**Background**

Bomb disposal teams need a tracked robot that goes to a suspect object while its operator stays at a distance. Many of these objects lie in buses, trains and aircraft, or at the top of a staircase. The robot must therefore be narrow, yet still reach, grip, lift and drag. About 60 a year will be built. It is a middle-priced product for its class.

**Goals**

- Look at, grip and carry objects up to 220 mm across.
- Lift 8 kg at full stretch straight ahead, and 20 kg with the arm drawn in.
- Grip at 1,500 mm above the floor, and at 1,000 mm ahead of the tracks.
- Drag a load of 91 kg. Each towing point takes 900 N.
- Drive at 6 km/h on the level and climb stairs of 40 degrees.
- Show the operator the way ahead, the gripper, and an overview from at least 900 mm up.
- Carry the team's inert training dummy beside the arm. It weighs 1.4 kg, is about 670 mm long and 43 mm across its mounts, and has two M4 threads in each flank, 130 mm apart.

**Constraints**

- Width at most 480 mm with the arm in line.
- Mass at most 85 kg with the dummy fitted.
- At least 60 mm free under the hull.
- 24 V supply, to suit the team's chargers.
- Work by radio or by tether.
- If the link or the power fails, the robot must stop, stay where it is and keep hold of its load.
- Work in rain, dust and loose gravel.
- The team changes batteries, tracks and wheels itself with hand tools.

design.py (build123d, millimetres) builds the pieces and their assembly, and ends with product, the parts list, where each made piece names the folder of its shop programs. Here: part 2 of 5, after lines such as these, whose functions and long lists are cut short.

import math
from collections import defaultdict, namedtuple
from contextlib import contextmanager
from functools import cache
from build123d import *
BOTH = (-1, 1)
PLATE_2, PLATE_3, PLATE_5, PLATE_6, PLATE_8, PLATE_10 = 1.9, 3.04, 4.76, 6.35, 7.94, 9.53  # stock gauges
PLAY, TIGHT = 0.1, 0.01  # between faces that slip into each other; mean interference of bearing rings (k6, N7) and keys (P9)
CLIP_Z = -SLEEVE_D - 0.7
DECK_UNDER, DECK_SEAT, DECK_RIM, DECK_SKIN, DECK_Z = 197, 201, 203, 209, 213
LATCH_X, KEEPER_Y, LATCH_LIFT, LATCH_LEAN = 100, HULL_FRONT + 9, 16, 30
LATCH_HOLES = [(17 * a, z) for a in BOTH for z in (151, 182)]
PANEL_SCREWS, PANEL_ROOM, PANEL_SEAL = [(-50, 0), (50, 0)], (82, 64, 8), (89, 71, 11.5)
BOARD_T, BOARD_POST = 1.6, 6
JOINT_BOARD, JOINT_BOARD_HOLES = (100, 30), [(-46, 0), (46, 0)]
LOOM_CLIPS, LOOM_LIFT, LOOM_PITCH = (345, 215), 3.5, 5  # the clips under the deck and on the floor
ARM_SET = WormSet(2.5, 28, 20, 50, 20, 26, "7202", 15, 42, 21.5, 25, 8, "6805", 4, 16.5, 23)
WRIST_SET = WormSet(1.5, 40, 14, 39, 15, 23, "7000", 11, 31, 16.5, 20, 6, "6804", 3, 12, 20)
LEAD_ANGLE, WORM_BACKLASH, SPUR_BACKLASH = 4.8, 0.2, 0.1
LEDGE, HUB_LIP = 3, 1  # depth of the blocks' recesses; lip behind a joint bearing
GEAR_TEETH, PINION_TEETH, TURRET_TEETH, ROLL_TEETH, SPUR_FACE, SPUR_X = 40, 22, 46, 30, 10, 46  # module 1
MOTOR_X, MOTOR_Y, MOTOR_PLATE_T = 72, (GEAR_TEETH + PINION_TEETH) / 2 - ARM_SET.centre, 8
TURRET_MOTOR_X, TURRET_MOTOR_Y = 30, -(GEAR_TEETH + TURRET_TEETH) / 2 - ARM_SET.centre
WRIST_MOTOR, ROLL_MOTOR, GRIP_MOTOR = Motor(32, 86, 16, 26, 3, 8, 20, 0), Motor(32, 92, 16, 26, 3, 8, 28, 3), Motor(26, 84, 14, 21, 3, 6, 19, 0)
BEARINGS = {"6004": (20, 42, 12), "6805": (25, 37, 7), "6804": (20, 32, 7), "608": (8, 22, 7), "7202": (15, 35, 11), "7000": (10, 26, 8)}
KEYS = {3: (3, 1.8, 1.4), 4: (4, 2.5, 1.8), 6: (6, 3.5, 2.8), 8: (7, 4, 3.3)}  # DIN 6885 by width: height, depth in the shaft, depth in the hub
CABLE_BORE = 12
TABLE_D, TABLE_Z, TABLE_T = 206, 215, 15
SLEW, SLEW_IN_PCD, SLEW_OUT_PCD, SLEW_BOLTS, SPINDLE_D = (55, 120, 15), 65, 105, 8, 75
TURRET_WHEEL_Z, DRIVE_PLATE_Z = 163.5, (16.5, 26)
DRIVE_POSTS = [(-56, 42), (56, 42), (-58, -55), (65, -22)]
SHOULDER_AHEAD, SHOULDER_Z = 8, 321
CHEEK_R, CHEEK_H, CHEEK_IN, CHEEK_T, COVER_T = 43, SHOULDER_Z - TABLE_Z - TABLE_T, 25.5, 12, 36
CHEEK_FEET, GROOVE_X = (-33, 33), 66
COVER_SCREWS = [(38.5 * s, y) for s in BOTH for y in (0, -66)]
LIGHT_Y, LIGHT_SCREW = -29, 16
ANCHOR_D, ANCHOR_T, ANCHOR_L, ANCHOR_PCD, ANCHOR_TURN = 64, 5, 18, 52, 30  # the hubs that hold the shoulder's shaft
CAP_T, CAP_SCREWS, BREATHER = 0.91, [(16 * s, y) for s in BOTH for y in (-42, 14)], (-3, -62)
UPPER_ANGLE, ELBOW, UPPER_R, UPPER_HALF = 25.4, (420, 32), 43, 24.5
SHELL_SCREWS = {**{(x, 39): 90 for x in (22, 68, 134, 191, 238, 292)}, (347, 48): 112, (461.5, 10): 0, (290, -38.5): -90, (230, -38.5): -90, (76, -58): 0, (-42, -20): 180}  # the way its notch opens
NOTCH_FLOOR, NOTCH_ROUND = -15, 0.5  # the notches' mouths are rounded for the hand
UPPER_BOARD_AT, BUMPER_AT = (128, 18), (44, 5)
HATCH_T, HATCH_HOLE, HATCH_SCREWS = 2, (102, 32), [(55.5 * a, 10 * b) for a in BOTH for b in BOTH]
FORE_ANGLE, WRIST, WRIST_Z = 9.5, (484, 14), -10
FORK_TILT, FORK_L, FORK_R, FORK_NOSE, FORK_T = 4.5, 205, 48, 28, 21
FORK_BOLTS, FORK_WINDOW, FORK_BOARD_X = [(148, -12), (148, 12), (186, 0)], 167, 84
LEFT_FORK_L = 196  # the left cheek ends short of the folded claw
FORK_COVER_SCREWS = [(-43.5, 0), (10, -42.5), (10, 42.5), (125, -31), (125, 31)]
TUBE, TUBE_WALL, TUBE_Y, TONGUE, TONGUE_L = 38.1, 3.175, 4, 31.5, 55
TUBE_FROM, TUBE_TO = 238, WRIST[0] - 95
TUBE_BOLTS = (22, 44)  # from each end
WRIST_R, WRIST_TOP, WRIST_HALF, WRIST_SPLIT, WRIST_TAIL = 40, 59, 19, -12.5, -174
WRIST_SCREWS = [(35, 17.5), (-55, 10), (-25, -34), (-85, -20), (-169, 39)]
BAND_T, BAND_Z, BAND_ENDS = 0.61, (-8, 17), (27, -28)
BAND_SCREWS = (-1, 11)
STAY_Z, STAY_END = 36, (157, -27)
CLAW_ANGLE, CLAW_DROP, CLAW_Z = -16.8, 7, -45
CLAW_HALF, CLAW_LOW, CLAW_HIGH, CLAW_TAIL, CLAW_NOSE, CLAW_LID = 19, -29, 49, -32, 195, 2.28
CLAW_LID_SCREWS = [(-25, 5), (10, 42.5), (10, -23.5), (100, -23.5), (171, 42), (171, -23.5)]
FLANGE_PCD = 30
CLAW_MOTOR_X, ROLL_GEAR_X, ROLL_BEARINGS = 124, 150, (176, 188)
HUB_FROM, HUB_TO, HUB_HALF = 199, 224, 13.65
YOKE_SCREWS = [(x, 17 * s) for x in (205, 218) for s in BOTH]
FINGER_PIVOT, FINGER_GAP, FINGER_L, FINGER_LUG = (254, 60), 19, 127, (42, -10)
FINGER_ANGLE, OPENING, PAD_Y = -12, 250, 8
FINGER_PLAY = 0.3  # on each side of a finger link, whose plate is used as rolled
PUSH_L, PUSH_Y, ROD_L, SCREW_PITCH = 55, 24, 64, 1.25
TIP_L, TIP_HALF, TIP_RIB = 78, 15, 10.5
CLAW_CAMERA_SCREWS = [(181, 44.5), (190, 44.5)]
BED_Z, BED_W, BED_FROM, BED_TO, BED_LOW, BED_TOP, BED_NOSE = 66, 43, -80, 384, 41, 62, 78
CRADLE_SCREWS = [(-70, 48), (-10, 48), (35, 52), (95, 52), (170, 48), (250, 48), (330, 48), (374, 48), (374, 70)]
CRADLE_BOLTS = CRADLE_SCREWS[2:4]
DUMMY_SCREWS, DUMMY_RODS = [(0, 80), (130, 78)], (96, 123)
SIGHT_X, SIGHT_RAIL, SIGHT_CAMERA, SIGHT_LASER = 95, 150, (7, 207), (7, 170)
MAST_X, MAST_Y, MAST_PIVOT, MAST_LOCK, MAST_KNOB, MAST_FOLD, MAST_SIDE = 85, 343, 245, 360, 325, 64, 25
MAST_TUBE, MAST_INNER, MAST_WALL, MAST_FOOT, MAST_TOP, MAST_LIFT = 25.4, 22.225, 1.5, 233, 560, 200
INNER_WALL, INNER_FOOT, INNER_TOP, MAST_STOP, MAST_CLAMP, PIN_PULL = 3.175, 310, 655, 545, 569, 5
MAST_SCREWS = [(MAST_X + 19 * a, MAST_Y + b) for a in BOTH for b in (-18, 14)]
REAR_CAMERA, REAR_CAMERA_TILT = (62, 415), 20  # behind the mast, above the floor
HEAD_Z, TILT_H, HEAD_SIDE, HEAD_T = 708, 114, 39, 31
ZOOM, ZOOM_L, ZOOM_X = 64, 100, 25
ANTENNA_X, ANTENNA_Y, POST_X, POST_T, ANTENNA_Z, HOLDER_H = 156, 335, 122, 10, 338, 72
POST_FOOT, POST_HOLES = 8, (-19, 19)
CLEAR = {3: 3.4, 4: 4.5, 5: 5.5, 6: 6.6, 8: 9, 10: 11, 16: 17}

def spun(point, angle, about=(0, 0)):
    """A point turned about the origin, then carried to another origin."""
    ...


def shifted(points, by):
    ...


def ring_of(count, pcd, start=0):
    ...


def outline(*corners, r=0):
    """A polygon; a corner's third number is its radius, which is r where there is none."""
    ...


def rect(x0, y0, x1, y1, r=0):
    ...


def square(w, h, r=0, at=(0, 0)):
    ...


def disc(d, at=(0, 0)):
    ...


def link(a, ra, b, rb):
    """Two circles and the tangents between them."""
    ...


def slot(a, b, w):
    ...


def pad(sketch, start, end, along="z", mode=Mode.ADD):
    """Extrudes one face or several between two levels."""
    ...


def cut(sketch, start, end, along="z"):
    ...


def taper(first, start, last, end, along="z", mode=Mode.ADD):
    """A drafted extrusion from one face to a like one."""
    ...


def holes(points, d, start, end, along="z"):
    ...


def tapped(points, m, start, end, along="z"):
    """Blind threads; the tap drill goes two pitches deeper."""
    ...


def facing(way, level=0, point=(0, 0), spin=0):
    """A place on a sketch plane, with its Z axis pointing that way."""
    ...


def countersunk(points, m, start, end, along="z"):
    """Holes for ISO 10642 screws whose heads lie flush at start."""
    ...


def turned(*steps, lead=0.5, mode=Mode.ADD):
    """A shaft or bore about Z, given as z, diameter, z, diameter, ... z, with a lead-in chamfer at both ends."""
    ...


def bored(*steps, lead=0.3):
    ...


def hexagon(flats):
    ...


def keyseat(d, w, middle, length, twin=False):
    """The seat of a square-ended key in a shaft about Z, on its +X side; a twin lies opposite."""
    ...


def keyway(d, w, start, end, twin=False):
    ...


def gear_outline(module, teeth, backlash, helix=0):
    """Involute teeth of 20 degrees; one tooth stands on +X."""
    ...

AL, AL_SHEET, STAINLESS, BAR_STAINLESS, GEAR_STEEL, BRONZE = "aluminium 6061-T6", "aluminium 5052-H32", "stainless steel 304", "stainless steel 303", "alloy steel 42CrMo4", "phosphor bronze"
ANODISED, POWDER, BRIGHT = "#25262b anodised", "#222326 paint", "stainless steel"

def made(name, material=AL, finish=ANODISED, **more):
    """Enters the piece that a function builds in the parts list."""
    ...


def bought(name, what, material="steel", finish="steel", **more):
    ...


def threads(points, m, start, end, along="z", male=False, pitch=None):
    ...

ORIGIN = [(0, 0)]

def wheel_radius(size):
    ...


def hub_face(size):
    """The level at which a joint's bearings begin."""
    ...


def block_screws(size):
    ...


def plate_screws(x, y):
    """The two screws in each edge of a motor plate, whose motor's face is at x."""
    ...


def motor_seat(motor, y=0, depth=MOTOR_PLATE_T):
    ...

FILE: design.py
def gear_room(size, where, side, split, outside):
    """Hollows one side of a housing for a worm set; where() carries points of the drive's frame into the housing's."""
    def box(x0, y0, x1, y1, r):
        (a, b), (c, d) = where([(x0, y0), (x1, y1)])
        return rect(a, b, c, d, r)

    low, high, end = -size.centre - size.block_h / 2, size.block_h / 2 - size.centre, size.seat + size.block_t
    (_, outer, width), hub = BEARINGS[size.hub_bearing], hub_face(size)
    holes(where(ORIGIN), 2 * round(wheel_radius(size) + size.module + 1), split, side * hub)
    cut(box(-end - 1, low - 1, end + 1, high + 1, 5), split, side * (size.room - LEDGE))
    cut([box(s * size.seat, low - PLAY, s * (end + 0.05), high + PLAY, 3.5) for s in BOTH], split, side * size.room)
    holes(where(ORIGIN), outer - TIGHT, side * hub, side * (hub + width))
    holes(where(ORIGIN), outer - 3, side * hub, side * outside)
    countersunk(where(block_screws(size)), size.screw, side * outside, side * size.room)


def distance_ring(shaft, outer, width):
    with BuildPart() as spacer:
        turned(0, outer, width, lead=0)
        bored(0, shaft + PLAY, width, lead=0)
    return spacer.part


@made("Axle spacer", BAR_STAINLESS, BRIGHT)
def make_axle_spacer():
    return distance_ring(20, 26, 6)


@made("Joint spacer", BAR_STAINLESS, BRIGHT)
def make_joint_spacer():
    return distance_ring(ARM_SET.shaft, 28.5, 2)


@made("Wrist spacer", BAR_STAINLESS, BRIGHT)
def make_wrist_spacer():
    return distance_ring(WRIST_SET.shaft, 23.5, 4)


@made("Roll spacer", BAR_STAINLESS, BRIGHT)
def make_roll_spacer():
    return distance_ring(20, 23.5, 5)


def sensor_screws(size):
    return [(-size.sensor, 0), (size.sensor, 0)]


# ---------------------------------------------------------------- Turret

TABLE_SCREWS = [(s * (CHEEK_IN + CHEEK_T / 2), y - SHOULDER_AHEAD) for s in BOTH for y in CHEEK_FEET]
SLEW_Z = DECK_SEAT - SLEW[2]


@made("Turret plate")
def make_turret_plate():
    with BuildPart() as plate:
        turned(0, TABLE_D, TABLE_T, lead=1)
        bored(0, SPINDLE_D + PLAY, 2, 20, TABLE_T, lead=0)
        tapped(ring_of(SLEW_BOLTS, SLEW_IN_PCD, 22.5), 5, 2, 11)
        holes(TABLE_SCREWS, CLEAR[6], 0, TABLE_T)
        holes(TABLE_SCREWS, 11, 0, 8.5)
        for s in BOTH:
            cut(slot((0, 0), (s * GROOVE_X, -SHOULDER_AHEAD), 8), TABLE_T, TABLE_T - 6)  # cable ways to the housings
        tapped(CAP_SCREWS, 3, TABLE_T, TABLE_T - 7)
        cut(slot((0, 0), BREATHER, 8), TABLE_T, TABLE_T - 6)  # the hull and its battery breathe through the spindle and this groove
        holes([BREATHER], 22, TABLE_T, TABLE_T - 9)
    return plate.part


@made("Cable cap", STAINLESS, BRIGHT)
def make_cable_cap():
    with BuildPart() as cap:
        pad(rect(0.3 - CHEEK_IN, BREATHER[1] - 15, CHEEK_IN - 0.3, 20, 2), 0, CAP_T)
        holes(CAP_SCREWS, CLEAR[3], 0, CAP_T)
        holes([BREATHER], 10.5, 0, CAP_T)
    return cap.part


@made("Turret spindle", BAR_STAINLESS, BRIGHT, threads=threads(ORIGIN, 20, 25, 16, male=True, pitch=1))
def make_turret_spindle():  # Z points down from the worm wheel's middle
    top, seat = TURRET_WHEEL_Z - TABLE_Z - 2, TURRET_WHEEL_Z - DECK_SEAT
    with BuildPart() as spindle:
        turned(top, SPINDLE_D, seat, SLEW[0], seat + 6, 32, -ARM_SET.face / 2, ARM_SET.shaft - 0.02, 14.5, 20, 25)
        bored(top, 20, top + 16, CABLE_BORE, 25)
        holes(ring_of(SLEW_BOLTS, SLEW_IN_PCD, 22.5), CLEAR[5], top, seat)
        keyseat(ARM_SET.shaft, ARM_SET.key, 0, ARM_SET.face)
    return spindle.part


TURRET_PLATE_SCREWS = plate_screws(TURRET_MOTOR_X + MOTOR_PLATE_T, TURRET_MOTOR_Y)


@made("Turret drive plate", finish="aluminium")
def make_turret_drive_plate():
    (top, bottom), size = DRIVE_PLATE_Z, ARM_SET
    with BuildPart() as plate:
        pad(outline((-66, 50), (-66, -66), (10, -114), (42, -114), (42, -76), (44.5, -72), (44.5, -31), (73, -31), (73, 0), (64, 50), r=5), top, bottom)
        cut(rect(-80, -120, 50, -62), top, size.room - LEDGE)
        cut(rect(-42, -72, 58, -28, 5), top, size.room - LEDGE)
        cut([rect(s * size.seat, -71.1, s * (size.seat + size.block_t + 0.05), -28.9, 3.5) for s in BOTH], top, size.room)
        cut(rect(-80, -120, 50, -72.5), top, size.room)
        holes(ORIGIN, 38, top, bottom)
        holes(sensor_screws(size), 3, top, bottom)
        holes(DRIVE_POSTS, CLEAR[6], top, bottom)
        countersunk(block_screws(size), size.screw, bottom, top)
        countersunk(TURRET_PLATE_SCREWS, 3, bottom, top)
    return plate.part


@made("Turret cheek")
def make_turret_cheek():
    half = CHEEK_T / 2
    with BuildPart() as cheek:
        pad(outline((-CHEEK_R, -CHEEK_H), (CHEEK_R, -CHEEK_H), (CHEEK_R, CHEEK_R, CHEEK_R), (-CHEEK_R, CHEEK_R, CHEEK_R)), -half, half)
        bored(-half, ARM_SET.shaft + 0.05, half)
        holes(COVER_SCREWS, 4, -half, half)
        holes(ring_of(6, ANCHOR_PCD), 6, -half, half)
        tapped([(x, 0) for x in CHEEK_FEET], 6, -CHEEK_H, 15 - CHEEK_H, "y")
        tapped([(LIGHT_Y + s * LIGHT_SCREW, 0) for s in BOTH], 3, -CHEEK_R, 7 - CHEEK_R, "x")
        holes([(-26, LIGHT_Y - 6)], 9, -half, half)  # way for the light's lead
        holes([(LIGHT_Y - 6, 0)], 3.5, -CHEEK_R, -26, "x")
    return cheek.part


@made("Turret cover")
def make_turret_cover():
    room = ANCHOR_D / 2 + 1
    with BuildPart() as cover:
        pad(outline((-CHEEK_R, -CHEEK_H), (CHEEK_R, -CHEEK_H), (CHEEK_R, CHEEK_R, CHEEK_R), (-CHEEK_R, CHEEK_R, CHEEK_R)), 0, COVER_T)
        fillet(cover.edges().group_by(Axis.Z)[-1].sort_by(Axis.Y)[1:], 4)
        cut(outline((-room, -CHEEK_H), (room, -CHEEK_H), (room, room, room), (-room, room, room)), 0, COVER_T - 2.5)
        holes(COVER_SCREWS, CLEAR[4], 0, COVER_T)
        holes(COVER_SCREWS, 7.5, COVER_T - 15, COVER_T)
    return cover.part


ANCHOR_Z, ANCHOR_HOLES = CHEEK_IN + CHEEK_T, ring_of(6, ANCHOR_PCD, ANCHOR_TURN)
SHAFT_END, JOURNAL = ANCHOR_Z + ANCHOR_L + 6.5, ARM_SET.shaft + TIGHT
ANCHOR_KEY, FORK_KEY = (ANCHOR_Z + 6, 12), (CHEEK_IN + 5, 10)  # middle and length of the keys at the shafts' ends
COIL_Z = -(hub_face(ARM_SET) + ARM_SET.face / 2) / 2  # where the cable leaves a joint's shaft
SHOULDER_KEYS, ELBOW_KEYS = ANCHOR_TURN - UPPER_ANGLE, 180 - UPPER_ANGLE - FORE_ANGLE - FORK_TILT  # the keys' headings in the upper arm's frame


@made("Shoulder hub", "steel C45", "steel")
def make_shoulder_hub():
    with BuildPart() as hub:
        turned(0, ANCHOR_D, ANCHOR_T, 40, ANCHOR_L)
        bored(0, ARM_SET.shaft + 0.02, ANCHOR_L)
        keyway(ARM_SET.shaft, ARM_SET.key, 0, ANCHOR_L, twin=True)
        holes(ANCHOR_HOLES, CLEAR[6], 0, ANCHOR_T)
    return hub.part


def joint_shaft_cuts(middle, length):
    """Two keys for the wheel and two at each end, and the cable's way out through the collar."""
    for z, key_length in ((0, ARM_SET.face), (-middle, length), (middle, length)):
        keyseat(ARM_SET.shaft, ARM_SET.key, z, key_length, twin=True)
    holes([(0, COIL_Z)], 5.3, 0, 16, "y")


@made("Shoulder shaft", GEAR_STEEL, "steel", threads=[t for s in BOTH for t in threads(ORIGIN, 20, s * SHAFT_END, s * (ANCHOR_Z + ANCHOR_L), male=True, pitch=1)])
def make_shoulder_shaft():
    step = ANCHOR_Z + ANCHOR_L - 1.5
    with BuildPart() as shaft:
        turned(-SHAFT_END, 20, -step, JOURNAL, -hub_face(ARM_SET), 29, -ARM_SET.face / 2, JOURNAL, step, 20, SHAFT_END)
        bored(-SHAFT_END, CABLE_BORE, SHAFT_END)
        joint_shaft_cuts(*ANCHOR_KEY)
    return shaft.part


@made("Elbow shaft", GEAR_STEEL, "steel")
def make_elbow_shaft():
    end = CHEEK_IN + 15
    with BuildPart() as shaft:
        turned(-end, JOURNAL, -hub_face(ARM_SET), 29, -ARM_SET.face / 2, JOURNAL, end)
        bored(-end, CABLE_BORE, end, lead=1.5)
        joint_shaft_cuts(*FORK_KEY)
    return shaft.part


# ---------------------------------------------------------------- Upper arm

def at_elbow(points):
    return [(ELBOW[0] - x, ELBOW[1] + y) for x, y in points]


def arm_shell(side):
    """One half of the upper arm: -1 the right one, with the screws' notches, 1 the left one, with their threads."""
    (ex, ey), r, out, room = ELBOW, UPPER_R, side * UPPER_HALF, side * ARM_SET.room
    profile = outline((-46, -76, 10), (84, -76, 8), (84, -r, 8), (ex + 46, -r - 1, 10), (ex + 46, ey + r, r), (ex - 16, ey + r, r), (ex - 96, r, 60), (-46, r, r))
    with BuildPart() as shell:
        pad(profile, 0, out)
        for where in (list, at_elbow):
            gear_room(ARM_SET, where, side, 0, UPPER_HALF)
            (a, b), (c, d), (e, f), (g, h) = where([(45, -72), (62, -5), (30, -62), (55, -38)])
            cut(rect(a, b, c, d, 3.5), 0, room)
            cut(rect(e, f, g, h), 0, side * (ARM_SET.room - LEDGE))
            countersunk(where(plate_screws(MOTOR_X, MOTOR_Y)), 3, out, room)
        cut(outline((45, 34), (45, -39.5), (212, -39.5), (222, -33), (ex - 45, -33), (ex - 45, 50), (ex - 88, 34), r=5), 0, room)
        cut([rect(20, 2, 55, 24, 5), rect(ex - 55, 26, ex - 20, 44, 5)], 0, side * hub_face(ARM_SET))  # cable ways
        if side < 0:
            holes(SHELL_SCREWS, CLEAR[4], 0, out)
            cut([slot(p, spun((12, 0), way, p), 8) for p, way in SHELL_SCREWS.items()], NOTCH_FLOOR, out)
            mouths = [e for e in shell.edges().filter_by(Axis.Z) if e.center().Z < NOTCH_FLOOR and profile.outer_wire().distance_to((e.center().X, e.center().Y)) < PLAY]
            fillet(mouths, NOTCH_ROUND)
            cut(slot((105, 0), (235, 0), 26), out, out + 0.6)  # recess of the name plate
        else:
            tapped(SHELL_SCREWS, 4, 0, 12)
            tapped(sensor_screws(ARM_SET) + at_elbow(sensor_screws(ARM_SET)), 3, hub_face(ARM_SET), hub_face(ARM_SET) + 5)
            cut(square(*HATCH_HOLE, 2.5, UPPER_BOARD_AT), room, out)
            holes(shifted(HATCH_SCREWS, UPPER_BOARD_AT), 3, room, out)
            tapped([BUMPER_AT], 4, r, r - 6, "y")
    return shell.part


@made("Right arm shell")
def make_right_arm_shell():
    return arm_shell(-1)


@made("Left arm shell")
def make_left_arm_shell():
    return arm_shell(1)


@made("Board hatch")
def make_board_hatch():  # it carries the upper arm's board, which comes out with it
    with BuildPart() as hatch:
        pad(square(HATCH_HOLE[0] + 19, HATCH_HOLE[1] + 12, 4), 0, HATCH_T)
        pad([disc(7, p) for p in JOINT_BOARD_HOLES], -BOARD_POST, 0)
        tapped(JOINT_BOARD_HOLES, 3, -BOARD_POST, -0.7)
        holes(HATCH_SCREWS, CLEAR[3], 0, HATCH_T)
    return hatch.part


# ---------------------------------------------------------------- Forearm and wrist

def fork_blank(side, thickness):
    """The right side (1) runs on to the cradle's M16 pivot."""
    pad(link((0, 0), FORK_R, (FORK_L, 0), FORK_NOSE), 0, thickness)
    if side > 0:
        holes([(FORK_L, 0)], CLEAR[16], 0, thickness)
    else:
        cut(rect(LEFT_FORK_L, -FORK_R, 2 * FORK_L, FORK_R), 0, thickness)


FORK_POSTS = shifted(JOINT_BOARD_HOLES, (FORK_BOARD_X, 0))


def fork_cheek(side):
    with BuildPart() as cheek:
        fork_blank(side, FORK_T)
        cut(link((0, 0), FORK_R - 9, (110, 0), 27), 4, FORK_T)
        cut(rect(100, -16.5, 138, 16.5, 5), 4, FORK_T)
        cut(rect(130, -5.2, FORK_WINDOW, 5.2), 4, FORK_T)
        pad(disc(44), 4, 13)
        pad([disc(6.5, p) for p in FORK_POSTS], 4, 7)
        holes(FORK_POSTS, 3, 0, 7)
        bored(0, ARM_SET.shaft + 0.02, 13)
        keyway(ARM_SET.shaft, ARM_SET.key, 0, 13, twin=True)
        cut(slot((FORK_WINDOW, -17), (FORK_WINDOW, 17), 14), 0, FORK_T)
        holes(FORK_BOLTS, CLEAR[6], 0, FORK_T)
        holes(FORK_BOLTS, 11, 12, FORK_T)
        tapped(FORK_COVER_SCREWS, 3, FORK_T, FORK_T - 7)
    return cheek.part


@made("Right fork cheek")
def make_right_fork_cheek():
    return fork_cheek(1)


@made("Left fork cheek")
def make_left_fork_cheek():
    return fork_cheek(-1)


def fork_cover(side):
    with BuildPart() as cover:
        fork_blank(side, PLATE_3)
        countersunk(FORK_COVER_SCREWS, 3, PLATE_3, 0)
    return cover.part


@made("Right fork cover", AL_SHEET)
def make_right_fork_cover():
    return fork_cover(1)


@made("Left fork cover", AL_SHEET)
def make_left_fork_cover():
    return fork_cover(-1)


TUBE_Z = WRIST_Z + (WRIST_SPLIT + WRIST_HALF) / 2
BLOCK_WAYS, PLUG_L = [(1, 18.5), (31, 18.5)], 30


def tongue(root, way, y, z):
    """The end that plugs into the forearm tube, relieved at its root."""
    half = TONGUE / 2
    pad(outline((root, y - half), (root + way * TONGUE_L, y - half, 3), (root + way * TONGUE_L, y + half, 3), (root, y + half)), z - half, z + half)
    holes([(root + way * 5, y + s * half) for s in BOTH], 10, z - half, z + half)
    holes([(root + way * x, y) for x in TUBE_BOLTS], 8, z - half, z + half)


@made("Fork block", finish="aluminium")
def make_fork_block():
    with BuildPart() as block:
        pad(outline((138, -5, 5), (TUBE_FROM, -17), (TUBE_FROM, 42, 3), (138, 40, 5)), -CHEEK_IN, CHEEK_IN)  # its underside clears the upper arm when folded
        tongue(TUBE_FROM, 1, TUBE_Y, TUBE_Z)
        cut(slot(*[spun((FORK_WINDOW, y), FORK_TILT) for y in (-11, 17)], 14), -CHEEK_IN, CHEEK_IN)
        holes([spun((FORK_L, 0), FORK_TILT)], 16, -CHEEK_IN, CHEEK_IN)
        for s in BOTH:
            tapped([spun(p, FORK_TILT) for p in FORK_BOLTS], 6, s * CHEEK_IN, s * (CHEEK_IN - 15))
        holes(BLOCK_WAYS, 8.5, FORK_WINDOW, TUBE_FROM, "x")
    return block.part


@made("Forearm tube", finish="polished aluminium")
def make_forearm_tube():
    length = TUBE_TO - TUBE_FROM
    with BuildPart() as tube:
        pad(square(TUBE, TUBE), 0, length, "x")
        cut(square(TUBE - 2 * TUBE_WALL, TUBE - 2 * TUBE_WALL), 0, length, "x")
        holes([(x, 0) for b in TUBE_BOLTS for x in (b, length - b)], 8.5, -TUBE, TUBE)
    return tube.part


def in_wrist(points):
    return [(-x, -y) for x, y in points]


def wrist_shell(side):
    """1: the deep right half, with the tongue; -1: the cover."""
    out, room, r = side * WRIST_HALF, side * WRIST_SET.room, WRIST_R
    with BuildPart() as shell:
        pad(outline((r, WRIST_TOP, 2), (WRIST_TAIL, WRIST_TOP, 6), (WRIST_TAIL, 19, 4), (-95, 19, 5), (-95, -31), (-32, -r, 20), (r, -r, r)), WRIST_SPLIT, out)
        gear_room(WRIST_SET, in_wrist, side, WRIST_SPLIT, WRIST_HALF)
        cut(rect(WRIST_TAIL + 9, 22.5, -56, 55.5, 5), WRIST_SPLIT, room)
        cut(rect(-62, 28, -30, 50), WRIST_SPLIT, side * (WRIST_SET.room - LEDGE))
        countersunk(in_wrist(plate_screws(MOTOR_X, -WRIST_SET.centre)), 3, out, room)
        if side > 0:
            cut(slot((-60, 26), (-28, 12), 8), WRIST_SPLIT, hub_face(WRIST_SET))  # way for the sensor's lead
            cut(rect(-58, 24, -49, 30), WRIST_SPLIT, hub_face(WRIST_SET))  # the wall beside it ends in a land
            tongue(TUBE_TO - WRIST[0], -1, TUBE_Y - WRIST[1], TUBE_Z - WRIST_Z)
            tapped(WRIST_SCREWS, 3, WRIST_SPLIT, WRIST_SPLIT + 6.5)
            tapped(sensor_screws(WRIST_SET), 3, hub_face(WRIST_SET), hub_face(WRIST_SET) + 5.5)
            tapped([(BAND_ENDS[0] - 9, z) for z in BAND_SCREWS], 3, r, r - 6.5, "x")
            tapped([(BAND_ENDS[1] + 4, z) for z in BAND_SCREWS], 3, -r, 6.5 - r, "y")
            holes([(WRIST_SET.centre, 8)], 7, WRIST_TAIL, WRIST_TAIL + 10, "x")
        else:
            holes(WRIST_SCREWS, CLEAR[3], WRIST_SPLIT, out)
    return shell.part


@made("Wrist housing")
def make_wrist_housing():
    return wrist_shell(1)


@made("Wrist cover")
def make_wrist_cover():
    return wrist_shell(-1)


@made("Wrist band", STAINLESS, "chrome")
def make_wrist_band():
    (top, back), r, out = BAND_ENDS, WRIST_R, WRIST_R + BAND_T
    with BuildPart() as band:
        pad(outline((r, top), (r, -r, r), (back, -r), (back, -out), (out, -out, out), (out, top)), *BAND_Z)
        holes([(top - 9, z) for z in BAND_SCREWS], CLEAR[3], r, out, "x")
        holes([(back + 4, z) for z in BAND_SCREWS], CLEAR[3], -r, -out, "y")
    return band.part


CLAW_FACE = CLAW_Z + CLAW_HALF  # where the claw housing meets the wrist shaft


@made("Wrist shaft", BAR_STAINLESS, BRIGHT)
def make_wrist_shaft():
    with BuildPart() as shaft:
        turned(CLAW_FACE - 3, 15.95, CLAW_FACE, 40, -WRIST_HALF - 1, 23, HUB_LIP - WRIST_HALF, WRIST_SET.shaft + TIGHT, STAY_Z - 0.5)
        holes(ring_of(4, FLANGE_PCD, 45), 5, CLAW_FACE, -WRIST_HALF - 1)
        keyseat(WRIST_SET.shaft, WRIST_SET.key, 0, WRIST_SET.face)
        tapped(ORIGIN, 8, STAY_Z - 0.5, STAY_Z - 15.5)
    return shaft.part


@made("Wrist boss", finish="aluminium")
def make_wrist_boss():
    with BuildPart() as boss:
        turned(WRIST_HALF - HUB_LIP, 23, WRIST_HALF + 1, 27, STAY_Z, lead=0.3)
        bored(WRIST_HALF - HUB_LIP, WRIST_SET.shaft + 0.05, STAY_Z)
    return boss.part


BAR_SCREWS = [(0, -4.5), (0, 4.5)]


@made("Claw stay")
def make_claw_stay():
    with BuildPart() as stay:
        pad(link((0, 0), 14, STAY_END, 11), 0, PLATE_6)
        holes(ORIGIN, CLEAR[8], 0, PLATE_6)
        holes(shifted(BAR_SCREWS, STAY_END), CLEAR[4], 0, PLATE_6)
    return stay.part


@made("Cross bar")
def make_cross_bar():
    with BuildPart() as bar:
        turned(CLAW_FACE, 18, STAY_Z)
        tapped(BAR_SCREWS, 4, STAY_Z, STAY_Z - 11)
        tapped(ORIGIN, 4, CLAW_FACE, CLAW_FACE + 11)
    return bar.part


# ---------------------------------------------------------------- Claw

CLAW_ROOM, LID_Z = CLAW_HALF - 2.5, CLAW_LID - CLAW_HALF
BAR_AT = (STAY_END[0], STAY_END[1] + CLAW_DROP)
CLAW_PLATE_SCREWS = [(CLAW_MOTOR_X + MOTOR_PLATE_T / 2, y) for y in (0, ROLL_TEETH)]
NOSE_SCREWS = [(-23, 0), (24, 0)]


def claw_outline(front):
    return outline((CLAW_TAIL, CLAW_LOW, 26), (front, CLAW_LOW), (front, CLAW_HIGH), (8, CLAW_HIGH, 4), (CLAW_TAIL, 24, 20))


@made("Claw housing")
def make_claw_housing():
    with BuildPart() as housing:
        pad(claw_outline(CLAW_NOSE), -CLAW_HALF, CLAW_HALF)
        cut(rect(CLAW_TAIL, CLAW_LOW, ROLL_BEARINGS[0], CLAW_HIGH), -CLAW_HALF, LID_Z)
        cut(outline((-19, -17), (30, -17), (30, 36), (4, 36), (-19, 22), r=6.5), LID_Z, CLAW_HALF - 6)
        cut(outline((16, -17), (128, -17), (142, -26.5), (166, -26.5), (166, 46.5), (16, 46.5), r=5), LID_Z, CLAW_ROOM)
        holes(ORIGIN, BEARINGS["6804"][1] - TIGHT, ROLL_BEARINGS[0], CLAW_NOSE, "x")
        holes(ORIGIN, 27, 160, CLAW_NOSE, "x")
        tapped(NOSE_SCREWS, 4, CLAW_NOSE, CLAW_NOSE - 9, "x")
        holes([(0, CLAW_DROP)], 16, 0, CLAW_HALF)
        holes(shifted(ring_of(4, FLANGE_PCD, 45), (0, CLAW_DROP)), CLEAR[5], 0, CLAW_HALF)
        holes([BAR_AT], CLEAR[4], 0, CLAW_HALF)
        holes(CLAW_PLATE_SCREWS, CLEAR[3], 0, CLAW_HALF)
        tapped(CLAW_LID_SCREWS, 3, LID_Z, LID_Z + 7)
        tapped(CLAW_CAMERA_SCREWS, 3, -CLAW_HALF, 7 - CLAW_HALF)
    return housing.part


CLAW_CABLE_HOLE = (8, 26)


@made("Claw lid", AL_SHEET)
def make_claw_lid():
    with BuildPart() as lid:
        pad(claw_outline(ROLL_BEARINGS[0] - 0.2), 0, CLAW_LID)
        holes(CLAW_LID_SCREWS + CLAW_PLATE_SCREWS, CLEAR[3], 0, CLAW_LID)
        holes([CLAW_CABLE_HOLE], 9 + PLAY, 0, CLAW_LID)
    return lid.part


@made("Claw motor plate", finish="aluminium")
def make_claw_motor_plate():
    with BuildPart() as plate:
        pad(rect(-15, -CLAW_ROOM, ROLL_TEETH + 16, -LID_Z, 1), -MOTOR_PLATE_T, 0, "x")
        motor_seat(GRIP_MOTOR, depth=2.5)
        holes(ORIGIN, 7, -MOTOR_PLATE_T, 0, "x")  # the screw's thrust washer bears round this hole as the claw opens
        motor_seat(ROLL_MOTOR, ROLL_TEETH)
        for face, way in ((-CLAW_ROOM, 1), (-LID_Z, -1)):
            tapped([(-MOTOR_PLATE_T / 2, y) for _, y in CLAW_PLATE_SCREWS], 3, face, face + 5 * way)
    return plate.part


@made("Nose plate", AL_SHEET)
def make_nose_plate():
    with BuildPart() as plate:
        pad(rect(CLAW_LOW, -CLAW_HALF, CLAW_HIGH, CLAW_HALF, 2), 0, PLATE_3)
        holes(ORIGIN, 28, 0, PLATE_3)
        countersunk(NOSE_SCREWS, 4, PLATE_3, 0)
    return plate.part


HUB_SCREW_X, HUB_H = 211.5, 46.6


@made("Roll spindle", GEAR_STEEL, "steel")
def make_roll_spindle():
    with BuildPart() as spindle:
        turned(ROLL_GEAR_X + 1, 24, ROLL_BEARINGS[0], 20 + TIGHT, HUB_TO - 1)
        pad(gear_outline(1, ROLL_TEETH, SPUR_BACKLASH), ROLL_GEAR_X, ROLL_GEAR_X + SPUR_FACE)
        bored(ROLL_GEAR_X, 22 - TIGHT, ROLL_GEAR_X + 7, 14, HUB_TO - 1)  # seat of the 608 bearing; guide of the push rod
        holes([(0, HUB_SCREW_X)], 5.1, -12, 12, "x")  # the tips of the hub's screws stand in these
    return spindle.part


def finger_angle(opening):
    return math.degrees(math.asin((opening / 2 + PAD_Y - FINGER_PIVOT[1]) / FINGER_L))


def crosshead_x(angle):
    x, y = spun(FINGER_LUG, angle, FINGER_PIVOT)
    return x - math.sqrt(PUSH_L ** 2 - (y - PUSH_Y) ** 2)


CROSSHEAD_X, SCREW_END = crosshead_x(FINGER_ANGLE), 216
GRIP_TURNS = [round((CROSSHEAD_X - crosshead_x(finger_angle(opening))) * 360 / SCREW_PITCH) for opening in (OPENING, 0)]  # degrees of the screw


@made("Grip screw", BAR_STAINLESS, BRIGHT, threads=threads(ORIGIN, 8, SCREW_END, 162, male=True))
def make_grip_screw():
    with BuildPart() as screw:
        turned(133.2, 14, ROLL_GEAR_X - 1, 12, ROLL_GEAR_X, 8 + TIGHT / 2, ROLL_GEAR_X + 8, 8, SCREW_END)
        holes(ORIGIN, GRIP_MOTOR.shaft, 133, 145)
        holes([(0, 139)], 4, 0, 7, "x")
    return screw.part


@made("Push rod", BRONZE, "bronze", threads=threads(ORIGIN, 8, -ROD_L, 14 - ROD_L))
def make_push_rod():
    with BuildPart() as rod:
        turned(-ROD_L, 13.94, 0)
        bored(-ROD_L, 8, 14 - ROD_L, 8.5, -14, 10, 0, lead=0)  # M8 for the grip screw, M10 for the crosshead's screw
    return rod.part


@made("Crosshead")
def make_crosshead():
    with BuildPart() as head:
        pad(slot((0, -PUSH_Y), (0, PUSH_Y), 12), -PLATE_8 / 2, PLATE_8 / 2)
        pad(square(12, 28), -12, 12)
        holes(ORIGIN, 18, 4, 6, "x")
        holes([(0, -PUSH_Y), (0, PUSH_Y)], 5, -PLATE_8, PLATE_8)
        holes(ORIGIN, 10.5, -6, 6, "x")
    return head.part


@made("Yoke hub")
def make_yoke_hub():
    with BuildPart() as hub:
        pad(square(HUB_H, 2 * HUB_HALF, 2), HUB_FROM, HUB_TO, "x")
        pad(disc(24), CLAW_NOSE, HUB_FROM, "x")
        holes(ORIGIN, 20.02, CLAW_NOSE, HUB_TO, "x")
        holes(YOKE_SCREWS, 4, -HUB_HALF, HUB_HALF)
        holes([(HUB_SCREW_X, 0)], 5, -24, 24, "y")
    return hub.part


FINGER_PIVOTS = [(FINGER_PIVOT[0], FINGER_PIVOT[1] + y) for y in (0, FINGER_GAP)]


@made("Yoke plate")
def make_yoke_plate():
    x, y = FINGER_PIVOTS[1]
    side = [(HUB_FROM, 42, 60), (x - 24, y + 9, 30), (x + 9, y + 9, 8), (x + 9, y - 26, 6), (x - 18, y - 33, 14), (HUB_TO + 1, 24, 30)]
    with BuildPart() as plate:
        pad(outline(*side, *[(c[0], -c[1], c[2]) for c in side[::-1]]), 0, PLATE_6)
        cut([slot((a, s * b), (c, s * d), 10) for s in BOTH for a, b, c, d in ((212, 31, 217, 45), (227, 60, 236, 72))], 0, PLATE_6)
        holes([(a, s * b) for a, b in FINGER_PIVOTS for s in BOTH], 5, 0, PLATE_6)
        holes(YOKE_SCREWS, CLEAR[4], 0, PLATE_6)
    return plate.part


def finger_link(lug):
    """A bowed link; the inner one has the lug that the push links work on."""
    half, mid = PLATE_8 / 2, FINGER_L / 2
    under = [(FINGER_LUG[0] - 22, -4, 12), (FINGER_LUG[0], FINGER_LUG[1] - 8, 6), (FINGER_LUG[0] + 26, 1, 40)] if lug else [(mid, 1, 300)]
    with BuildPart() as bar:
        pad(outline((-6, -7, 5), *under, (FINGER_L + 6, -7, 5), (FINGER_L + 6, 5, 5), (mid, 13, 300), (-6, 5, 5)), -half, half)
        holes([(0, 0), (FINGER_L, 0)] + [FINGER_LUG] * lug, 5, -half, half)
        holes([(mid + x, y) for x, y in ((-42, 2), (-21, 4), (0, 5.5), (21, 4), (42, 2))], 4.5, -half, half)
    return bar.part


@made("Inner finger link")
def make_inner_finger_link():
    return finger_link(True)


@made("Outer finger link")
def make_outer_finger_link():
    return finger_link(False)


@made("Push link")
def make_push_link():
    with BuildPart() as bar:
        pad(slot((0, 0), (PUSH_L, 0), 11), 0, PLATE_3)
        holes([(0, 0), (PUSH_L, 0)], 5, 0, PLATE_3)
    return bar.part


@made("Finger spacer", BAR_STAINLESS, BRIGHT)
def make_finger_spacer():
    with BuildPart() as spacer:
        turned(PLATE_8 / 2 + FINGER_PLAY, 10, HUB_HALF, lead=0.3)
        holes(ORIGIN, 5.1, 0, HUB_HALF)
    return spacer.part


def pad_outline(z=0):
    return slot((22, z), (TIP_L - 5, z), 5)


def finger_tip(ribs):
    """Ribs that carry rubber pads; those of the two tips pass between each other."""
    with BuildPart() as tip:
        pad(outline((-7, -6, 5), (TIP_L, -6), (TIP_L, 4, 2), (44, 7, 60), (8, FINGER_GAP + 7, 10), (-7, FINGER_GAP + 7, 6)), -TIP_HALF, TIP_HALF)
        edges = [-TIP_HALF - 8, *[z + 4.5 * s for z in ribs for s in BOTH], TIP_HALF + 8]
        cut([rect(14, a, TIP_L + 5, b, 3.5) for a, b in zip(edges[::2], edges[1::2]) if b - a > 8], -6, -1, "y")
        cut([pad_outline(z) for z in ribs], -6, -3, "y")
        cut(slot((-15, 0), (7.5, 0), PLATE_8 + 2 * FINGER_PLAY), -6, FINGER_GAP + 7, "y")
        holes([(0, 0), (0, FINGER_GAP)], 5, -TIP_HALF, TIP_HALF)
    return tip.part


@made("Upper finger tip", finish="gold anodised")
def make_upper_finger_tip():
    return finger_tip((-TIP_RIB, TIP_RIB))


@made("Lower finger tip", finish="gold anodised")
def make_lower_finger_tip():
    return finger_tip((0,))


@made("Finger pad", "rubber NR", "black rubber")
def make_finger_pad():
    with BuildPart() as strip:
        pad(pad_outline(), 0, 5)
    return strip.part


# ---------------------------------------------------------------- Tool cradle

BED_MID = BED_Z + BED_W / 2
CLAMP_X = BED_TO - 7
CLAMP_SCREWS = [(CLAMP_X, 18.5 * s) for s in BOTH]

@made("Cradle arm")
def make_cradle_arm():
    with BuildPart() as arm:
        pad(outline((-24, -24, 24), (24, -24, 24), (24, 24, 14), (112, 36, 8), (112, 68, 8), (-24, 68, 20)), CHEEK_IN + FORK_T + PLATE_3, BED_Z - PLATE_3)
        holes(ORIGIN, CLEAR[16], 0, BED_Z)
        holes(CRADLE_BOLTS, CLEAR[6], 0, BED_Z)
        holes(CRADLE_SCREWS[1:2], 9, 0, BED_Z)
    return arm.part


@made("Cradle bed")
def make_cradle_bed():
    half = BED_W / 2
    with BuildPart() as bed:
        pad(outline((BED_FROM, BED_LOW), (30, BED_LOW, 7), (30, 24, 2), (175, 24, 2), (175, BED_LOW, 7), (BED_TO, BED_LOW), (BED_TO, BED_NOSE), (BED_TO - 16, BED_NOSE),
                    (BED_TO - 16, BED_TOP, 7), (BED_FROM, BED_TOP)), -half, half)
        cut([rect(a, -12, b, 12, 7) for a, b in ((-72, 22), (108, 350))], BED_TOP, BED_LOW + 3, "y")
        holes(CRADLE_BOLTS, 6, -half, half)
        for s in BOTH:
            tapped([p for p in CRADLE_SCREWS if p not in CRADLE_BOLTS], 4, s * half, s * (half - 6))
        tapped([(x + 3, z) for x, z in CLAMP_SCREWS], 3, BED_NOSE, BED_NOSE - 9.5, "y")
    return bed.part


BOX_SCREWS = {"Cradle socket box": [(-68, 70), (-54, 70)], "Cradle junction box": [(195, 70), (235, 70)]}


@made("Cradle side", AL_SHEET)
def make_cradle_side():
    with BuildPart() as side:
        pad(outline((BED_FROM, BED_LOW), (BED_TO, BED_LOW), (BED_TO, BED_NOSE), (BED_TO - 16, BED_NOSE), (60, 92), (-45, 98), (BED_FROM, 80), r=2), 0, PLATE_3)
        holes([p for p in CRADLE_SCREWS if p not in CRADLE_BOLTS] + DUMMY_SCREWS, CLEAR[4], 0, PLATE_3)
        holes(CRADLE_BOLTS, CLEAR[6], 0, PLATE_3)
        holes([p for points in BOX_SCREWS.values() for p in points], 3, 0, PLATE_3)
    return side.part


@made("Cradle clamp")
def make_cradle_clamp():
    half = BED_W / 2 + PLATE_3
    with BuildPart() as clamp:
        pad(outline((BED_NOSE, -half), (100, -half, 2), (100, -14), (141, -14, 13.5), (141, 14, 13.5), (100, 14), (100, half, 2), (BED_NOSE, half)), -7, 7, "x")
        cut(slot((BED_NOSE - 20, 0), (DUMMY_RODS[1], 0), 22), -7, 7, "x")
        holes([(3, z) for _, z in CLAMP_SCREWS], CLEAR[3], BED_NOSE, 100, "y")
    return clamp.part


@made("Sight bracket")
def make_sight_bracket():
    (z, camera), (_, laser) = SIGHT_CAMERA, SIGHT_LASER
    with BuildPart() as bracket:
        pad(outline((SIGHT_RAIL - 10, -16), (SIGHT_RAIL + 6, -16, 3), (laser, z - 15, 8), (camera + 20, z - 20, 14), (camera + 20, z + 20, 14), (laser, z + 15, 8), (SIGHT_RAIL - 10, z + 15)), -10, 10, "x")
        cut(rect(SIGHT_RAIL - 20, -10, SIGHT_RAIL, 10.2, 2.5), -10, 10, "x")
        holes([(camera, z), (laser, z)], CLEAR[6], -10, 10, "x")
        holes([(0, SIGHT_RAIL - 5.5)], 6, 10, z + 15)
    return bracket.part


# ---------------------------------------------------------------- Mast and antennas

MAST_HALF = MAST_TUBE / 2
FOLD_STOP = spun((-MAST_HALF - 2.5, 22), MAST_FOLD, (0, MAST_PIVOT))


@made("Mast base")
def make_mast_base():
    across = -MAST_SIDE, MAST_SIDE, "x"
    with BuildPart() as base:
        pad(outline((-34, DECK_Z), (22, DECK_Z), (22, MAST_LOCK + 12, 3), (-20, MAST_LOCK + 12, 6), (-34, 262, 20)), *across)
        cut(rect(-MAST_HALF - 0.15, DECK_Z + 6, MAST_HALF + 0.15, MAST_LOCK + 30, 6.5), -40, MAST_HALF, "y")
        cut(rect(-MAST_HALF - 0.15, DECK_Z + 6, MAST_HALF + 0.15, MAST_PIVOT + 25, 6.5), 0, 22, "y")  # room for the tube's foot as it folds
        cut([slot((-5, z), (-5, z + 16), 18) for z in (275, 320)], *across)
        cut(square(MAST_TUBE + 0.3, 36, 6.5, (0, MAST_KNOB)), 0, MAST_HALF + 3.3, "y")  # room for the knob's pad
        holes([(0, MAST_PIVOT)], 8, *across)
        holes([(0, MAST_LOCK)], 12, -MAST_SIDE, 0, "x")
        holes([FOLD_STOP], 5.1, *across)
        holes([(0, MAST_KNOB)], 6, MAST_HALF, 22, "y")
        tapped(shifted(MAST_SCREWS, (-MAST_X, -MAST_Y)), 5, DECK_Z, DECK_Z + 10)
    return base.part


@made("Outer mast tube")
def make_outer_mast_tube():
    with BuildPart() as tube:
        pad(square(MAST_TUBE, MAST_TUBE), MAST_FOOT, MAST_TOP)
        cut(square(MAST_TUBE - 2 * MAST_WALL, MAST_TUBE - 2 * MAST_WALL), MAST_FOOT, MAST_TOP)
        holes([(0, MAST_PIVOT)], 8.1, -MAST_TUBE, MAST_TUBE, "x")
        holes([(0, MAST_LOCK)], 6.1, -MAST_TUBE, 0, "x")
        holes([(0, MAST_STOP)], 5.1, 0, MAST_TUBE, "x")
    return tube.part


@made("Mast pad", STAINLESS, BRIGHT)
def make_mast_pad():  # it spreads the lower knob's force to the tube's corners
    with BuildPart() as plate:
        pad(square(24, 24, 3), 0, PLATE_3)
    return plate.part


@made("Inner mast tube")
def make_inner_mast_tube():
    with BuildPart() as tube:
        pad(square(MAST_INNER, MAST_INNER), INNER_FOOT, INNER_TOP)
        cut(square(MAST_INNER - 2 * INNER_WALL, MAST_INNER - 2 * INNER_WALL), INNER_FOOT, INNER_TOP)
        cut(slot((0, MAST_STOP - MAST_LIFT + 0.2), (0, MAST_STOP - 0.2), 5.4), 0, MAST_INNER, "x")  # for the stop screw, clear of the clamp knob
        holes([(0, INNER_TOP - 14)], CLEAR[5], -MAST_INNER, MAST_INNER, "y")
    return tube.part


def tube_seat(size, start, end):
    """A square hole with its corners drilled free."""
    cut(square(size, size), start, end)
    holes([((size / 2 - 2) * a, (size / 2 - 2) * b) for a in BOTH for b in BOTH], 7, start, end)


@made("Mast collar")
def make_mast_collar():
    with BuildPart() as collar:
        pad(outline((-18, -18), (18, -18), (18, 18), (8, 26), (-8, 26), (-18, 18), r=4), MAST_STOP - 9, MAST_CLAMP + 9)
        tube_seat(MAST_TUBE + PLAY, MAST_STOP - 9, MAST_TOP)
        tube_seat(MAST_INNER + 0.2, MAST_TOP, MAST_CLAMP + 9)
        holes([(0, MAST_STOP)], 5, 0, 18, "x")
        holes([(0, MAST_CLAMP)], 6, 0, 26, "y")
    return collar.part


BRACKET_SCREW = (-23.5, 0)


@made("Rear camera bracket")
def make_rear_camera_bracket():
    reach = REAR_CAMERA[0]
    side = [(9, -28, 2), (9, -17, 3.5), (17, -17, 4), (30, 20, 6), (30, reach + 8, 2), (24, reach + 8, 2), (24, 26, 5)]
    with BuildPart() as bracket:
        pad(outline(*side, *[(-c[0], *c[1:]) for c in side[::-1]]), -5, 5)
        tube_seat(MAST_TUBE + PLAY, -5, 5)
        cut(rect(-1.75, -30, 1.75, 0), -5, 5)  # a screw draws this slit shut
        holes([BRACKET_SCREW], 4, -9, 0, "x")
        holes([BRACKET_SCREW], CLEAR[4], 0, 9, "x")
        holes([(reach, 0)], CLEAR[4], -30, 30, "x")
    return bracket.part


PAN_HOLES, TILT_HOLES = ring_of(4, 26, 45), ring_of(4, 15, 45)
SERVO_HOLES = [(13 * a, y) for a in BOTH for y in (-34, 9.5)]
HEAD_COVER_SCREWS = [(0, 7), (-14, TILT_H + 16.5), (14, TILT_H + 16.5)]


def head_outline():
    return outline((-22, 0), (22, 0), (22, TILT_H + 20, 7), (-22, TILT_H + 20, 7))


@made("Head yoke")
def make_head_yoke():
    out = HEAD_SIDE + HEAD_T
    with BuildPart() as yoke:
        pad(head_outline(), HEAD_SIDE, out, "x")
        cut(rect(-18.5, 14, 18.5, TILT_H + 13.5, 5), HEAD_SIDE + 4, out, "x")
        holes([(0, TILT_H)], 24, HEAD_SIDE, out, "x")
        holes([(0, 22)], 6 + PLAY, HEAD_SIDE, out, "x")
        countersunk(shifted(SERVO_HOLES, (0, TILT_H)), 3, HEAD_SIDE, HEAD_SIDE + 4, "x")
        tapped(HEAD_COVER_SCREWS, 3, out, out - 7, "x")
        holes([(-13, 6), (13, 6)], CLEAR[4], HEAD_SIDE, out, "x")
        holes([(-13, 6), (13, 6)], 8, HEAD_SIDE + 16, out, "x")
    return yoke.part


@made("Head foot")
def make_head_foot():
    with BuildPart() as foot:
        pad(outline((-22, -22, 22), (HEAD_SIDE, -22), (HEAD_SIDE, 22), (-22, 22, 22)), 0, 12)
        holes(PAN_HOLES, CLEAR[3], 0, 12)
        holes(ORIGIN, 12, 0, 12)
        tapped([(-13, 6), (13, 6)], 4, HEAD_SIDE, HEAD_SIDE - 10, "x")
    return foot.part


@made("Head cover", AL_SHEET)
def make_head_cover():
    with BuildPart() as cover:
        pad(head_outline(), 0, PLATE_3)
        holes(HEAD_COVER_SCREWS, CLEAR[3], 0, PLATE_3)
    return cover.part


ZOOM_COVER_SCREWS = [(45 * a, 28 * b) for a in BOTH for b in BOTH]
ZOOM_SCREWS, ZOOM_LIGHT_SCREWS, ZOOM_LIGHT_LEAD = [(-20, 0), (20, 0)], [(-44, -20), (-44, 20)], (-38.5, 0)


@made("Zoom housing")
def make_zoom_housing():
    """Z runs from the tilt actuator to the cover, and the lens looks toward -X."""
    depth = ZOOM - PLATE_3
    with BuildPart() as housing:
        pad(square(ZOOM_L, ZOOM, 4), 0, depth)
        cut(square(ZOOM_L - 18, ZOOM - 8, 10), 4, depth)
        holes(TILT_HOLES, CLEAR[3], 0, 4)
        holes(ORIGIN, 6 + PLAY, 0, 4)
        holes([ZOOM_LIGHT_LEAD], 3.5, 0, 4)  # way for the light's lead
        holes([(0, ZOOM / 2)], 52, -ZOOM_L / 2, 5 - ZOOM_L / 2, "x")
        holes([(0, ZOOM / 2)], 44, -ZOOM_L / 2, -30, "x")
        tapped(ZOOM_COVER_SCREWS, 3, depth, depth - 7)
        tapped(ZOOM_LIGHT_SCREWS, 3, 0, 7)
    return housing.part


@made("Zoom cover", AL_SHEET)
def make_zoom_cover():
    with BuildPart() as cover:
        pad(square(ZOOM_L, ZOOM, 4), 0, PLATE_3)
        countersunk(ZOOM_COVER_SCREWS + ZOOM_SCREWS, 3, PLATE_3, 0)
    return cover.part


ANTENNA_OUT, ANTENNA_KNOB, ANTENNA_STOP = ANTENNA_X - POST_X - POST_T / 2, -6, -18


@made("Antenna post")
def make_antenna_post():
    h = ANTENNA_Z - DECK_Z
    with BuildPart() as post:
        pad(outline((-26, POST_FOOT), (-26, 0), (26, 0), (26, POST_FOOT), (12, POST_FOOT, 2.5), (12, h + 2, 5), (-12, h + 2, 5), (-12, POST_FOOT, 2.5)), -POST_T / 2, POST_T / 2)
        holes([(0, h + ANTENNA_KNOB)], CLEAR[6], -POST_T, POST_T)
        holes([(0, h + ANTENNA_STOP)], 4, -POST_T, POST_T)
        pad(rect(-26, 0, 26, POST_FOOT), -11.5, 11.5)
        holes([(x, 0) for x in POST_HOLES], CLEAR[5], 0, POST_FOOT, "y")
    return post.part


@made("Antenna arm")
def make_antenna_arm():
    with BuildPart() as arm:
        pad(outline((-ANTENNA_OUT, -11), (11, -11, 11), (11, 11, 11), (-ANTENNA_OUT, 11)), -12, 0)
        pad(rect(-ANTENNA_OUT, -11, 13 - ANTENNA_OUT, 11), -24, -12)
        holes(ORIGIN, 12, -12, 0)
        tapped([(0, ANTENNA_KNOB)], 6, -ANTENNA_OUT, 13 - ANTENNA_OUT, "x")
        holes([(0, ANTENNA_STOP)], CLEAR[4], -ANTENNA_OUT, 0, "x")
    return arm.part


@made("Antenna holder", threads=threads(ORIGIN, 12, -14.5, -2.5, male=True))
def make_antenna_holder():
    top = HOLDER_H - 2.5
    with BuildPart() as holder:
        turned(-14.5, 12, 0, 25, top - 6, 29, top)
        bored(-14.5, 6, 12, 19, top, lead=0)
        cut(rect(-20, 12, 20, top - 6), -20, -4, "y")  # window for the coaxial plug
    return holder.part


@made("Antenna clamp")
def make_antenna_clamp():
    with BuildPart() as clamp:
        pad(link((0, 0), 18.5, (22, 0), 6.5), -5.5, 5.5)
        holes(ORIGIN, 29, -5.5, 5.5)
        cut(rect(0, -1.75, 30, 1.75), -5.5, 5.5)
        holes([(21, 0)], 4, 0, 20, "y")
        holes([(21, 0)], CLEAR[4], -20, 0, "y")
        holes([(21, 0)], 8, -20, -5, "y")
    return clamp.part


# ---------------------------------------------------------------- Standard parts

SCREW_KINDS = {"Cap screw": "ISO4762", "Button screw": "ISO7380", "Countersunk screw": "ISO10642", "Hex bolt": "ISO4017", "Set screw": "ISO4026"}
CAP_HEAD = {3: 5.5, 4: 7, 5: 8.5, 6: 10, 8: 13}
BUTTON_HEAD = {3: 5.7, 4: 7.6, 5: 9.5, 6: 10.5, 8: 14, 10: 17.5}
SOCKET = {3: 2, 4: 2.5, 5: 3, 6: 4, 8: 5, 10: 6}
FLATS = {4: 7, 5: 8, 6: 10, 16: 24}


def make_screw(kind, m, length):
    top = {"Cap screw": m, "Button screw": 0.55 * m}.get(kind, 0)
    with BuildPart() as screw:
        pad(disc(m), -length, 0)
        if kind == "Cap screw":
            pad(disc(CAP_HEAD[m]), 0, top)
        elif kind == "Button screw":
            r = BUTTON_HEAD[m] / 2
            revolve(Plane.XZ * outline((0, 0), (r, 0), (r, 0.15 * top), (0.75 * r, 0.75 * top, 0.6 * r), (0.45 * r, top), (0, top)), Axis.Z)
        elif kind == "Countersunk screw":
            add(facing("-z") * Solid.make_cone(1.12 * m, m / 2, 0.62 * m))
        if kind == "Hex bolt":
            pad(hexagon(FLATS[m]), 0, {6: 4, 16: 10}[m])
        else:
            cut(hexagon({"Cap screw": SOCKET[m] + (1 if m > 4 else 0.5), "Set screw": m / 2}.get(kind, SOCKET[m])), top, top - 0.45 * m)
    return screw.part


def make_lock_nut(m):
    h = {4: 3.2, 5: 4.4, 6: 5.2}[m]
    with BuildPart() as nut:
        pad(hexagon(FLATS[m]), 0, h)
        taper(disc(0.94 * FLATS[m]), h, disc(0.8 * FLATS[m]), h + 1.8)
        holes(ORIGIN, m, 0, h + 1.8)
    return nut.part


def make_ring(bore, outer, width):
    """A washer, shim, spacer or seal."""
    with BuildPart() as ring:
        pad(disc(outer), 0, width)
        holes(ORIGIN, bore, 0, width)
    return ring.part


def make_bearing(number, ring):
    bore, outer, width = BEARINGS[number]
    split = bore + 0.32 * (outer - bore)
    with BuildPart() as race:
        if ring == "inner":
            add(make_ring(bore, split, width))
        else:
            add(make_ring(split + PLAY, outer, width))
            for z, way in ((0, 1), (width, -1)):
                holes(ORIGIN, outer - 0.3 * (outer - bore), z, z + 0.3 * way)  # the seals lie below the faces
    return race.part


def make_key(w, length):
    """It lies along Z, with its underside on x = 0."""
    with BuildPart() as key:
        pad(square(w, length), 0, KEYS[w][0], "x")
    return key.part


SHOULDER_SCREWS = {5: (4, 8, 9, 4), 6: (5, 9.5, 10, 4.5), 8: (6, 11, 13, 5.5)}  # ISO 7379: thread, its length, head, its height


def make_shoulder_screw(d, length):
    m, reach, head, top = SHOULDER_SCREWS[d]
    with BuildPart() as screw:
        turned(-length - reach, m, -length, d - 0.04, 0, head, top, lead=0.3)
        cut(hexagon(SOCKET[m]), top, 0.4 * top)
    return screw.part


def make_o_ring(bore, cord):
    with BuildPart() as seal:
        Torus((bore + cord) / 2, cord / 2)
    return seal.part


@bought("Box seal", "O-ring 93 x 2.5, laid in its groove", "rubber NBR", "black rubber")
def make_box_seal():
    path = square(*PANEL_SEAL).outer_wire()
    with BuildPart() as seal:
        sweep(Plane(path @ 0, z_dir=path % 0) * disc(2.5), path)
    return seal.part


@bought("Loom clip", "self-adhesive flat cable clamp, 82 wide", "PA6", "black plastic", grams=5)
def make_loom_clip():
    with BuildPart() as clip:
        pad(square(90, 12), 0, 2 * LOOM_LIFT)
        cut(square(82, 12), 1, 2 * LOOM_LIFT - 1)
    return clip.part


@bought("Guide screw", "flanged button screw for plastics 4 x 12, stainless", STAINLESS, BRIGHT, grams=2.6, threads=threads(ORIGIN, 4, 0, -12, male=True, pitch=-1.5))
def make_guide_screw():
    with BuildPart() as screw:
        revolve(Plane.XZ * outline((0, -12), (2, -12), (2, 0), (7.5, 0), (7, 1.4), (4.2, 1.4), (3, 2.8), (0, 2.8)), Axis.Z)
        cut(hexagon(2.5), 2.8, 0.8)
    return screw.part


@bought("Wheel pin", "clevis pin 5 x 30, zinc yellow", finish="brass", grams=6)
def make_wheel_pin():
    with BuildPart() as pin:
        turned(-30, 5, 0, 8, 3)
        holes([(0, CLIP_Z)], 1.8, -3, 3, "x")
    return pin.part


@bought("Wheel clip", "R-clip of 1.2 mm wire for a 5 mm pin, zinc yellow", "spring steel", "brass", flexible=True)
def make_wheel_clip():
    wire = [(8, 0), (-9, 0), (-11.5, 1.5), (-11.5, 4.5), (-9, 6), (-3.6, 1.7), (-1.2, 3.05), (1.2, 3.05), (3.6, 1.7), (8, 4)]
    with BuildPart() as clip:
        for a, b in zip(wire, wire[1:]):
            pad(slot(a, b, 1.2), CLIP_Z - 0.6, CLIP_Z + 0.6)
    return clip.part


@bought("Shaft nut", "lock nut KM4, M20 x 1, self-locking", grams=19, threads=threads(ORIGIN, 20, 0, 6, pitch=1))
def make_shaft_nut():
    with BuildPart() as nut:
        add(make_ring(20, 32, 6))
        cut([square(4, 4, at=p) for p in ring_of(4, 32)], 0, 6)
    return nut.part


@bought("Eye bolt", "eye bolt M6 x 13, stainless", STAINLESS, BRIGHT, grams=32, threads=threads(ORIGIN, 6, 0, -13, male=True))
def make_eye_bolt():
    with BuildPart() as eye:
        turned(-13, 6, 0, 14, 5)
        add(facing("+x", 0, (0, 19)) * Solid.make_torus(11.5, 3.2))
    return eye.part


def knob(lobes, stud, neck):
    with BuildPart() as grip:
        turned(-stud, 6, 0, 13, neck + 10)
        pad([slot((0, 0), p, 9) for p in ring_of(lobes, 28, 90)], neck, neck + 9)
    return grip.part


@bought("Wing knob", "wing knob with stud M6 x 18", "PA6", "black plastic", grams=14, threads=threads(ORIGIN, 6, 0, -18, male=True))
def make_wing_knob():
    return knob(2, 18, 10)


@bought("Star knob", "star knob with stud M6 x 18", "PA6", "black plastic", grams=18, threads=threads(ORIGIN, 6, 0, -18, male=True))
def make_star_knob():
    return knob(4, 18, 8)


PLUNGER = "sprung indexing plunger M12, pin 6, white knob"


@bought("Mast pin bush", PLUNGER, STAINLESS, BRIGHT, grams=10, threads=threads(ORIGIN, 12, 0, -10, male=True))
def make_mast_pin_bush():
    with BuildPart() as bush:
        turned(-10, 12, 1)
        pad(hexagon(14), 0, 5)
        bored(-10, 6.05, -8, 8.05, PIN_PULL - 6, 6.05, 5, lead=0)
    return bush.part


@bought("Mast pin", PLUNGER, STAINLESS, "white plastic", grams=9)
def make_mast_pin():
    with BuildPart() as plunger:
        turned(MAST_HALF - MAST_WALL - MAST_SIDE + PLAY, 6, -8, 8, -6, 6, 5, 10, 13, 18, 20, lead=0.3)
    return plunger.part


@bought("Arm bumper", "rubber buffer 18 x 14 with stud M4", "rubber NR", "black rubber", grams=6, threads=threads(ORIGIN, 4, 0, -5, male=True))
def make_arm_bumper():
    with BuildPart() as bumper:
        turned(-5, 4, 0, 18, 14, lead=1)
        holes(ORIGIN, 7, 10, 14)
    return bumper.part


@bought("Rest bumper", "rubber buffer 38 x 15 with stud M6", "rubber NR", "dark grey rubber", grams=28, threads=threads(ORIGIN, 6, 0, -11, male=True))
def make_rest_bumper():
    with BuildPart() as bumper:
        turned(-11, 6, 0, 38, 15, lead=1.5)
    return bumper.part


@bought("Breather", "breather plug M10, stainless", STAINLESS, BRIGHT, grams=14, threads=threads(ORIGIN, 10, 0, -7, male=True))
def make_breather():
    with BuildPart() as plug:
        turned(-7, 10, 0, 15, 12)
        pad(hexagon(17), 0, 10)
    return plug.part


@bought("Breather nut", "ISO4035 M10", STAINLESS, BRIGHT)
def make_breather_nut():
    with BuildPart() as nut:
        pad(hexagon(16), 0, 5)
        holes(ORIGIN, 10, 0, 5)
    return nut.part


LATCH, LATCH_PIN = "draw latch 105 x 44 with safety catch, stainless, 1600 N", (164, 6)


@bought("Latch base", LATCH, STAINLESS, BRIGHT, grams=40)
def make_latch_base():
    with BuildPart() as base:
        pad(rect(-22, 144, 22, 189, 3), 0, 2)
        pad([rect(9.2 * s, 150, 10.7 * s, 186) for s in BOTH], 2, 17)
        cut(slot(LATCH_PIN, spun((LATCH_LIFT, 0), LATCH_LEAN, LATCH_PIN), 3.1), -11, 11, "x")
        cut(rect(-7, 180, 7, 195, 2), 0, 2)
        holes(LATCH_HOLES, CLEAR[4], 0, 2)
    return base.part
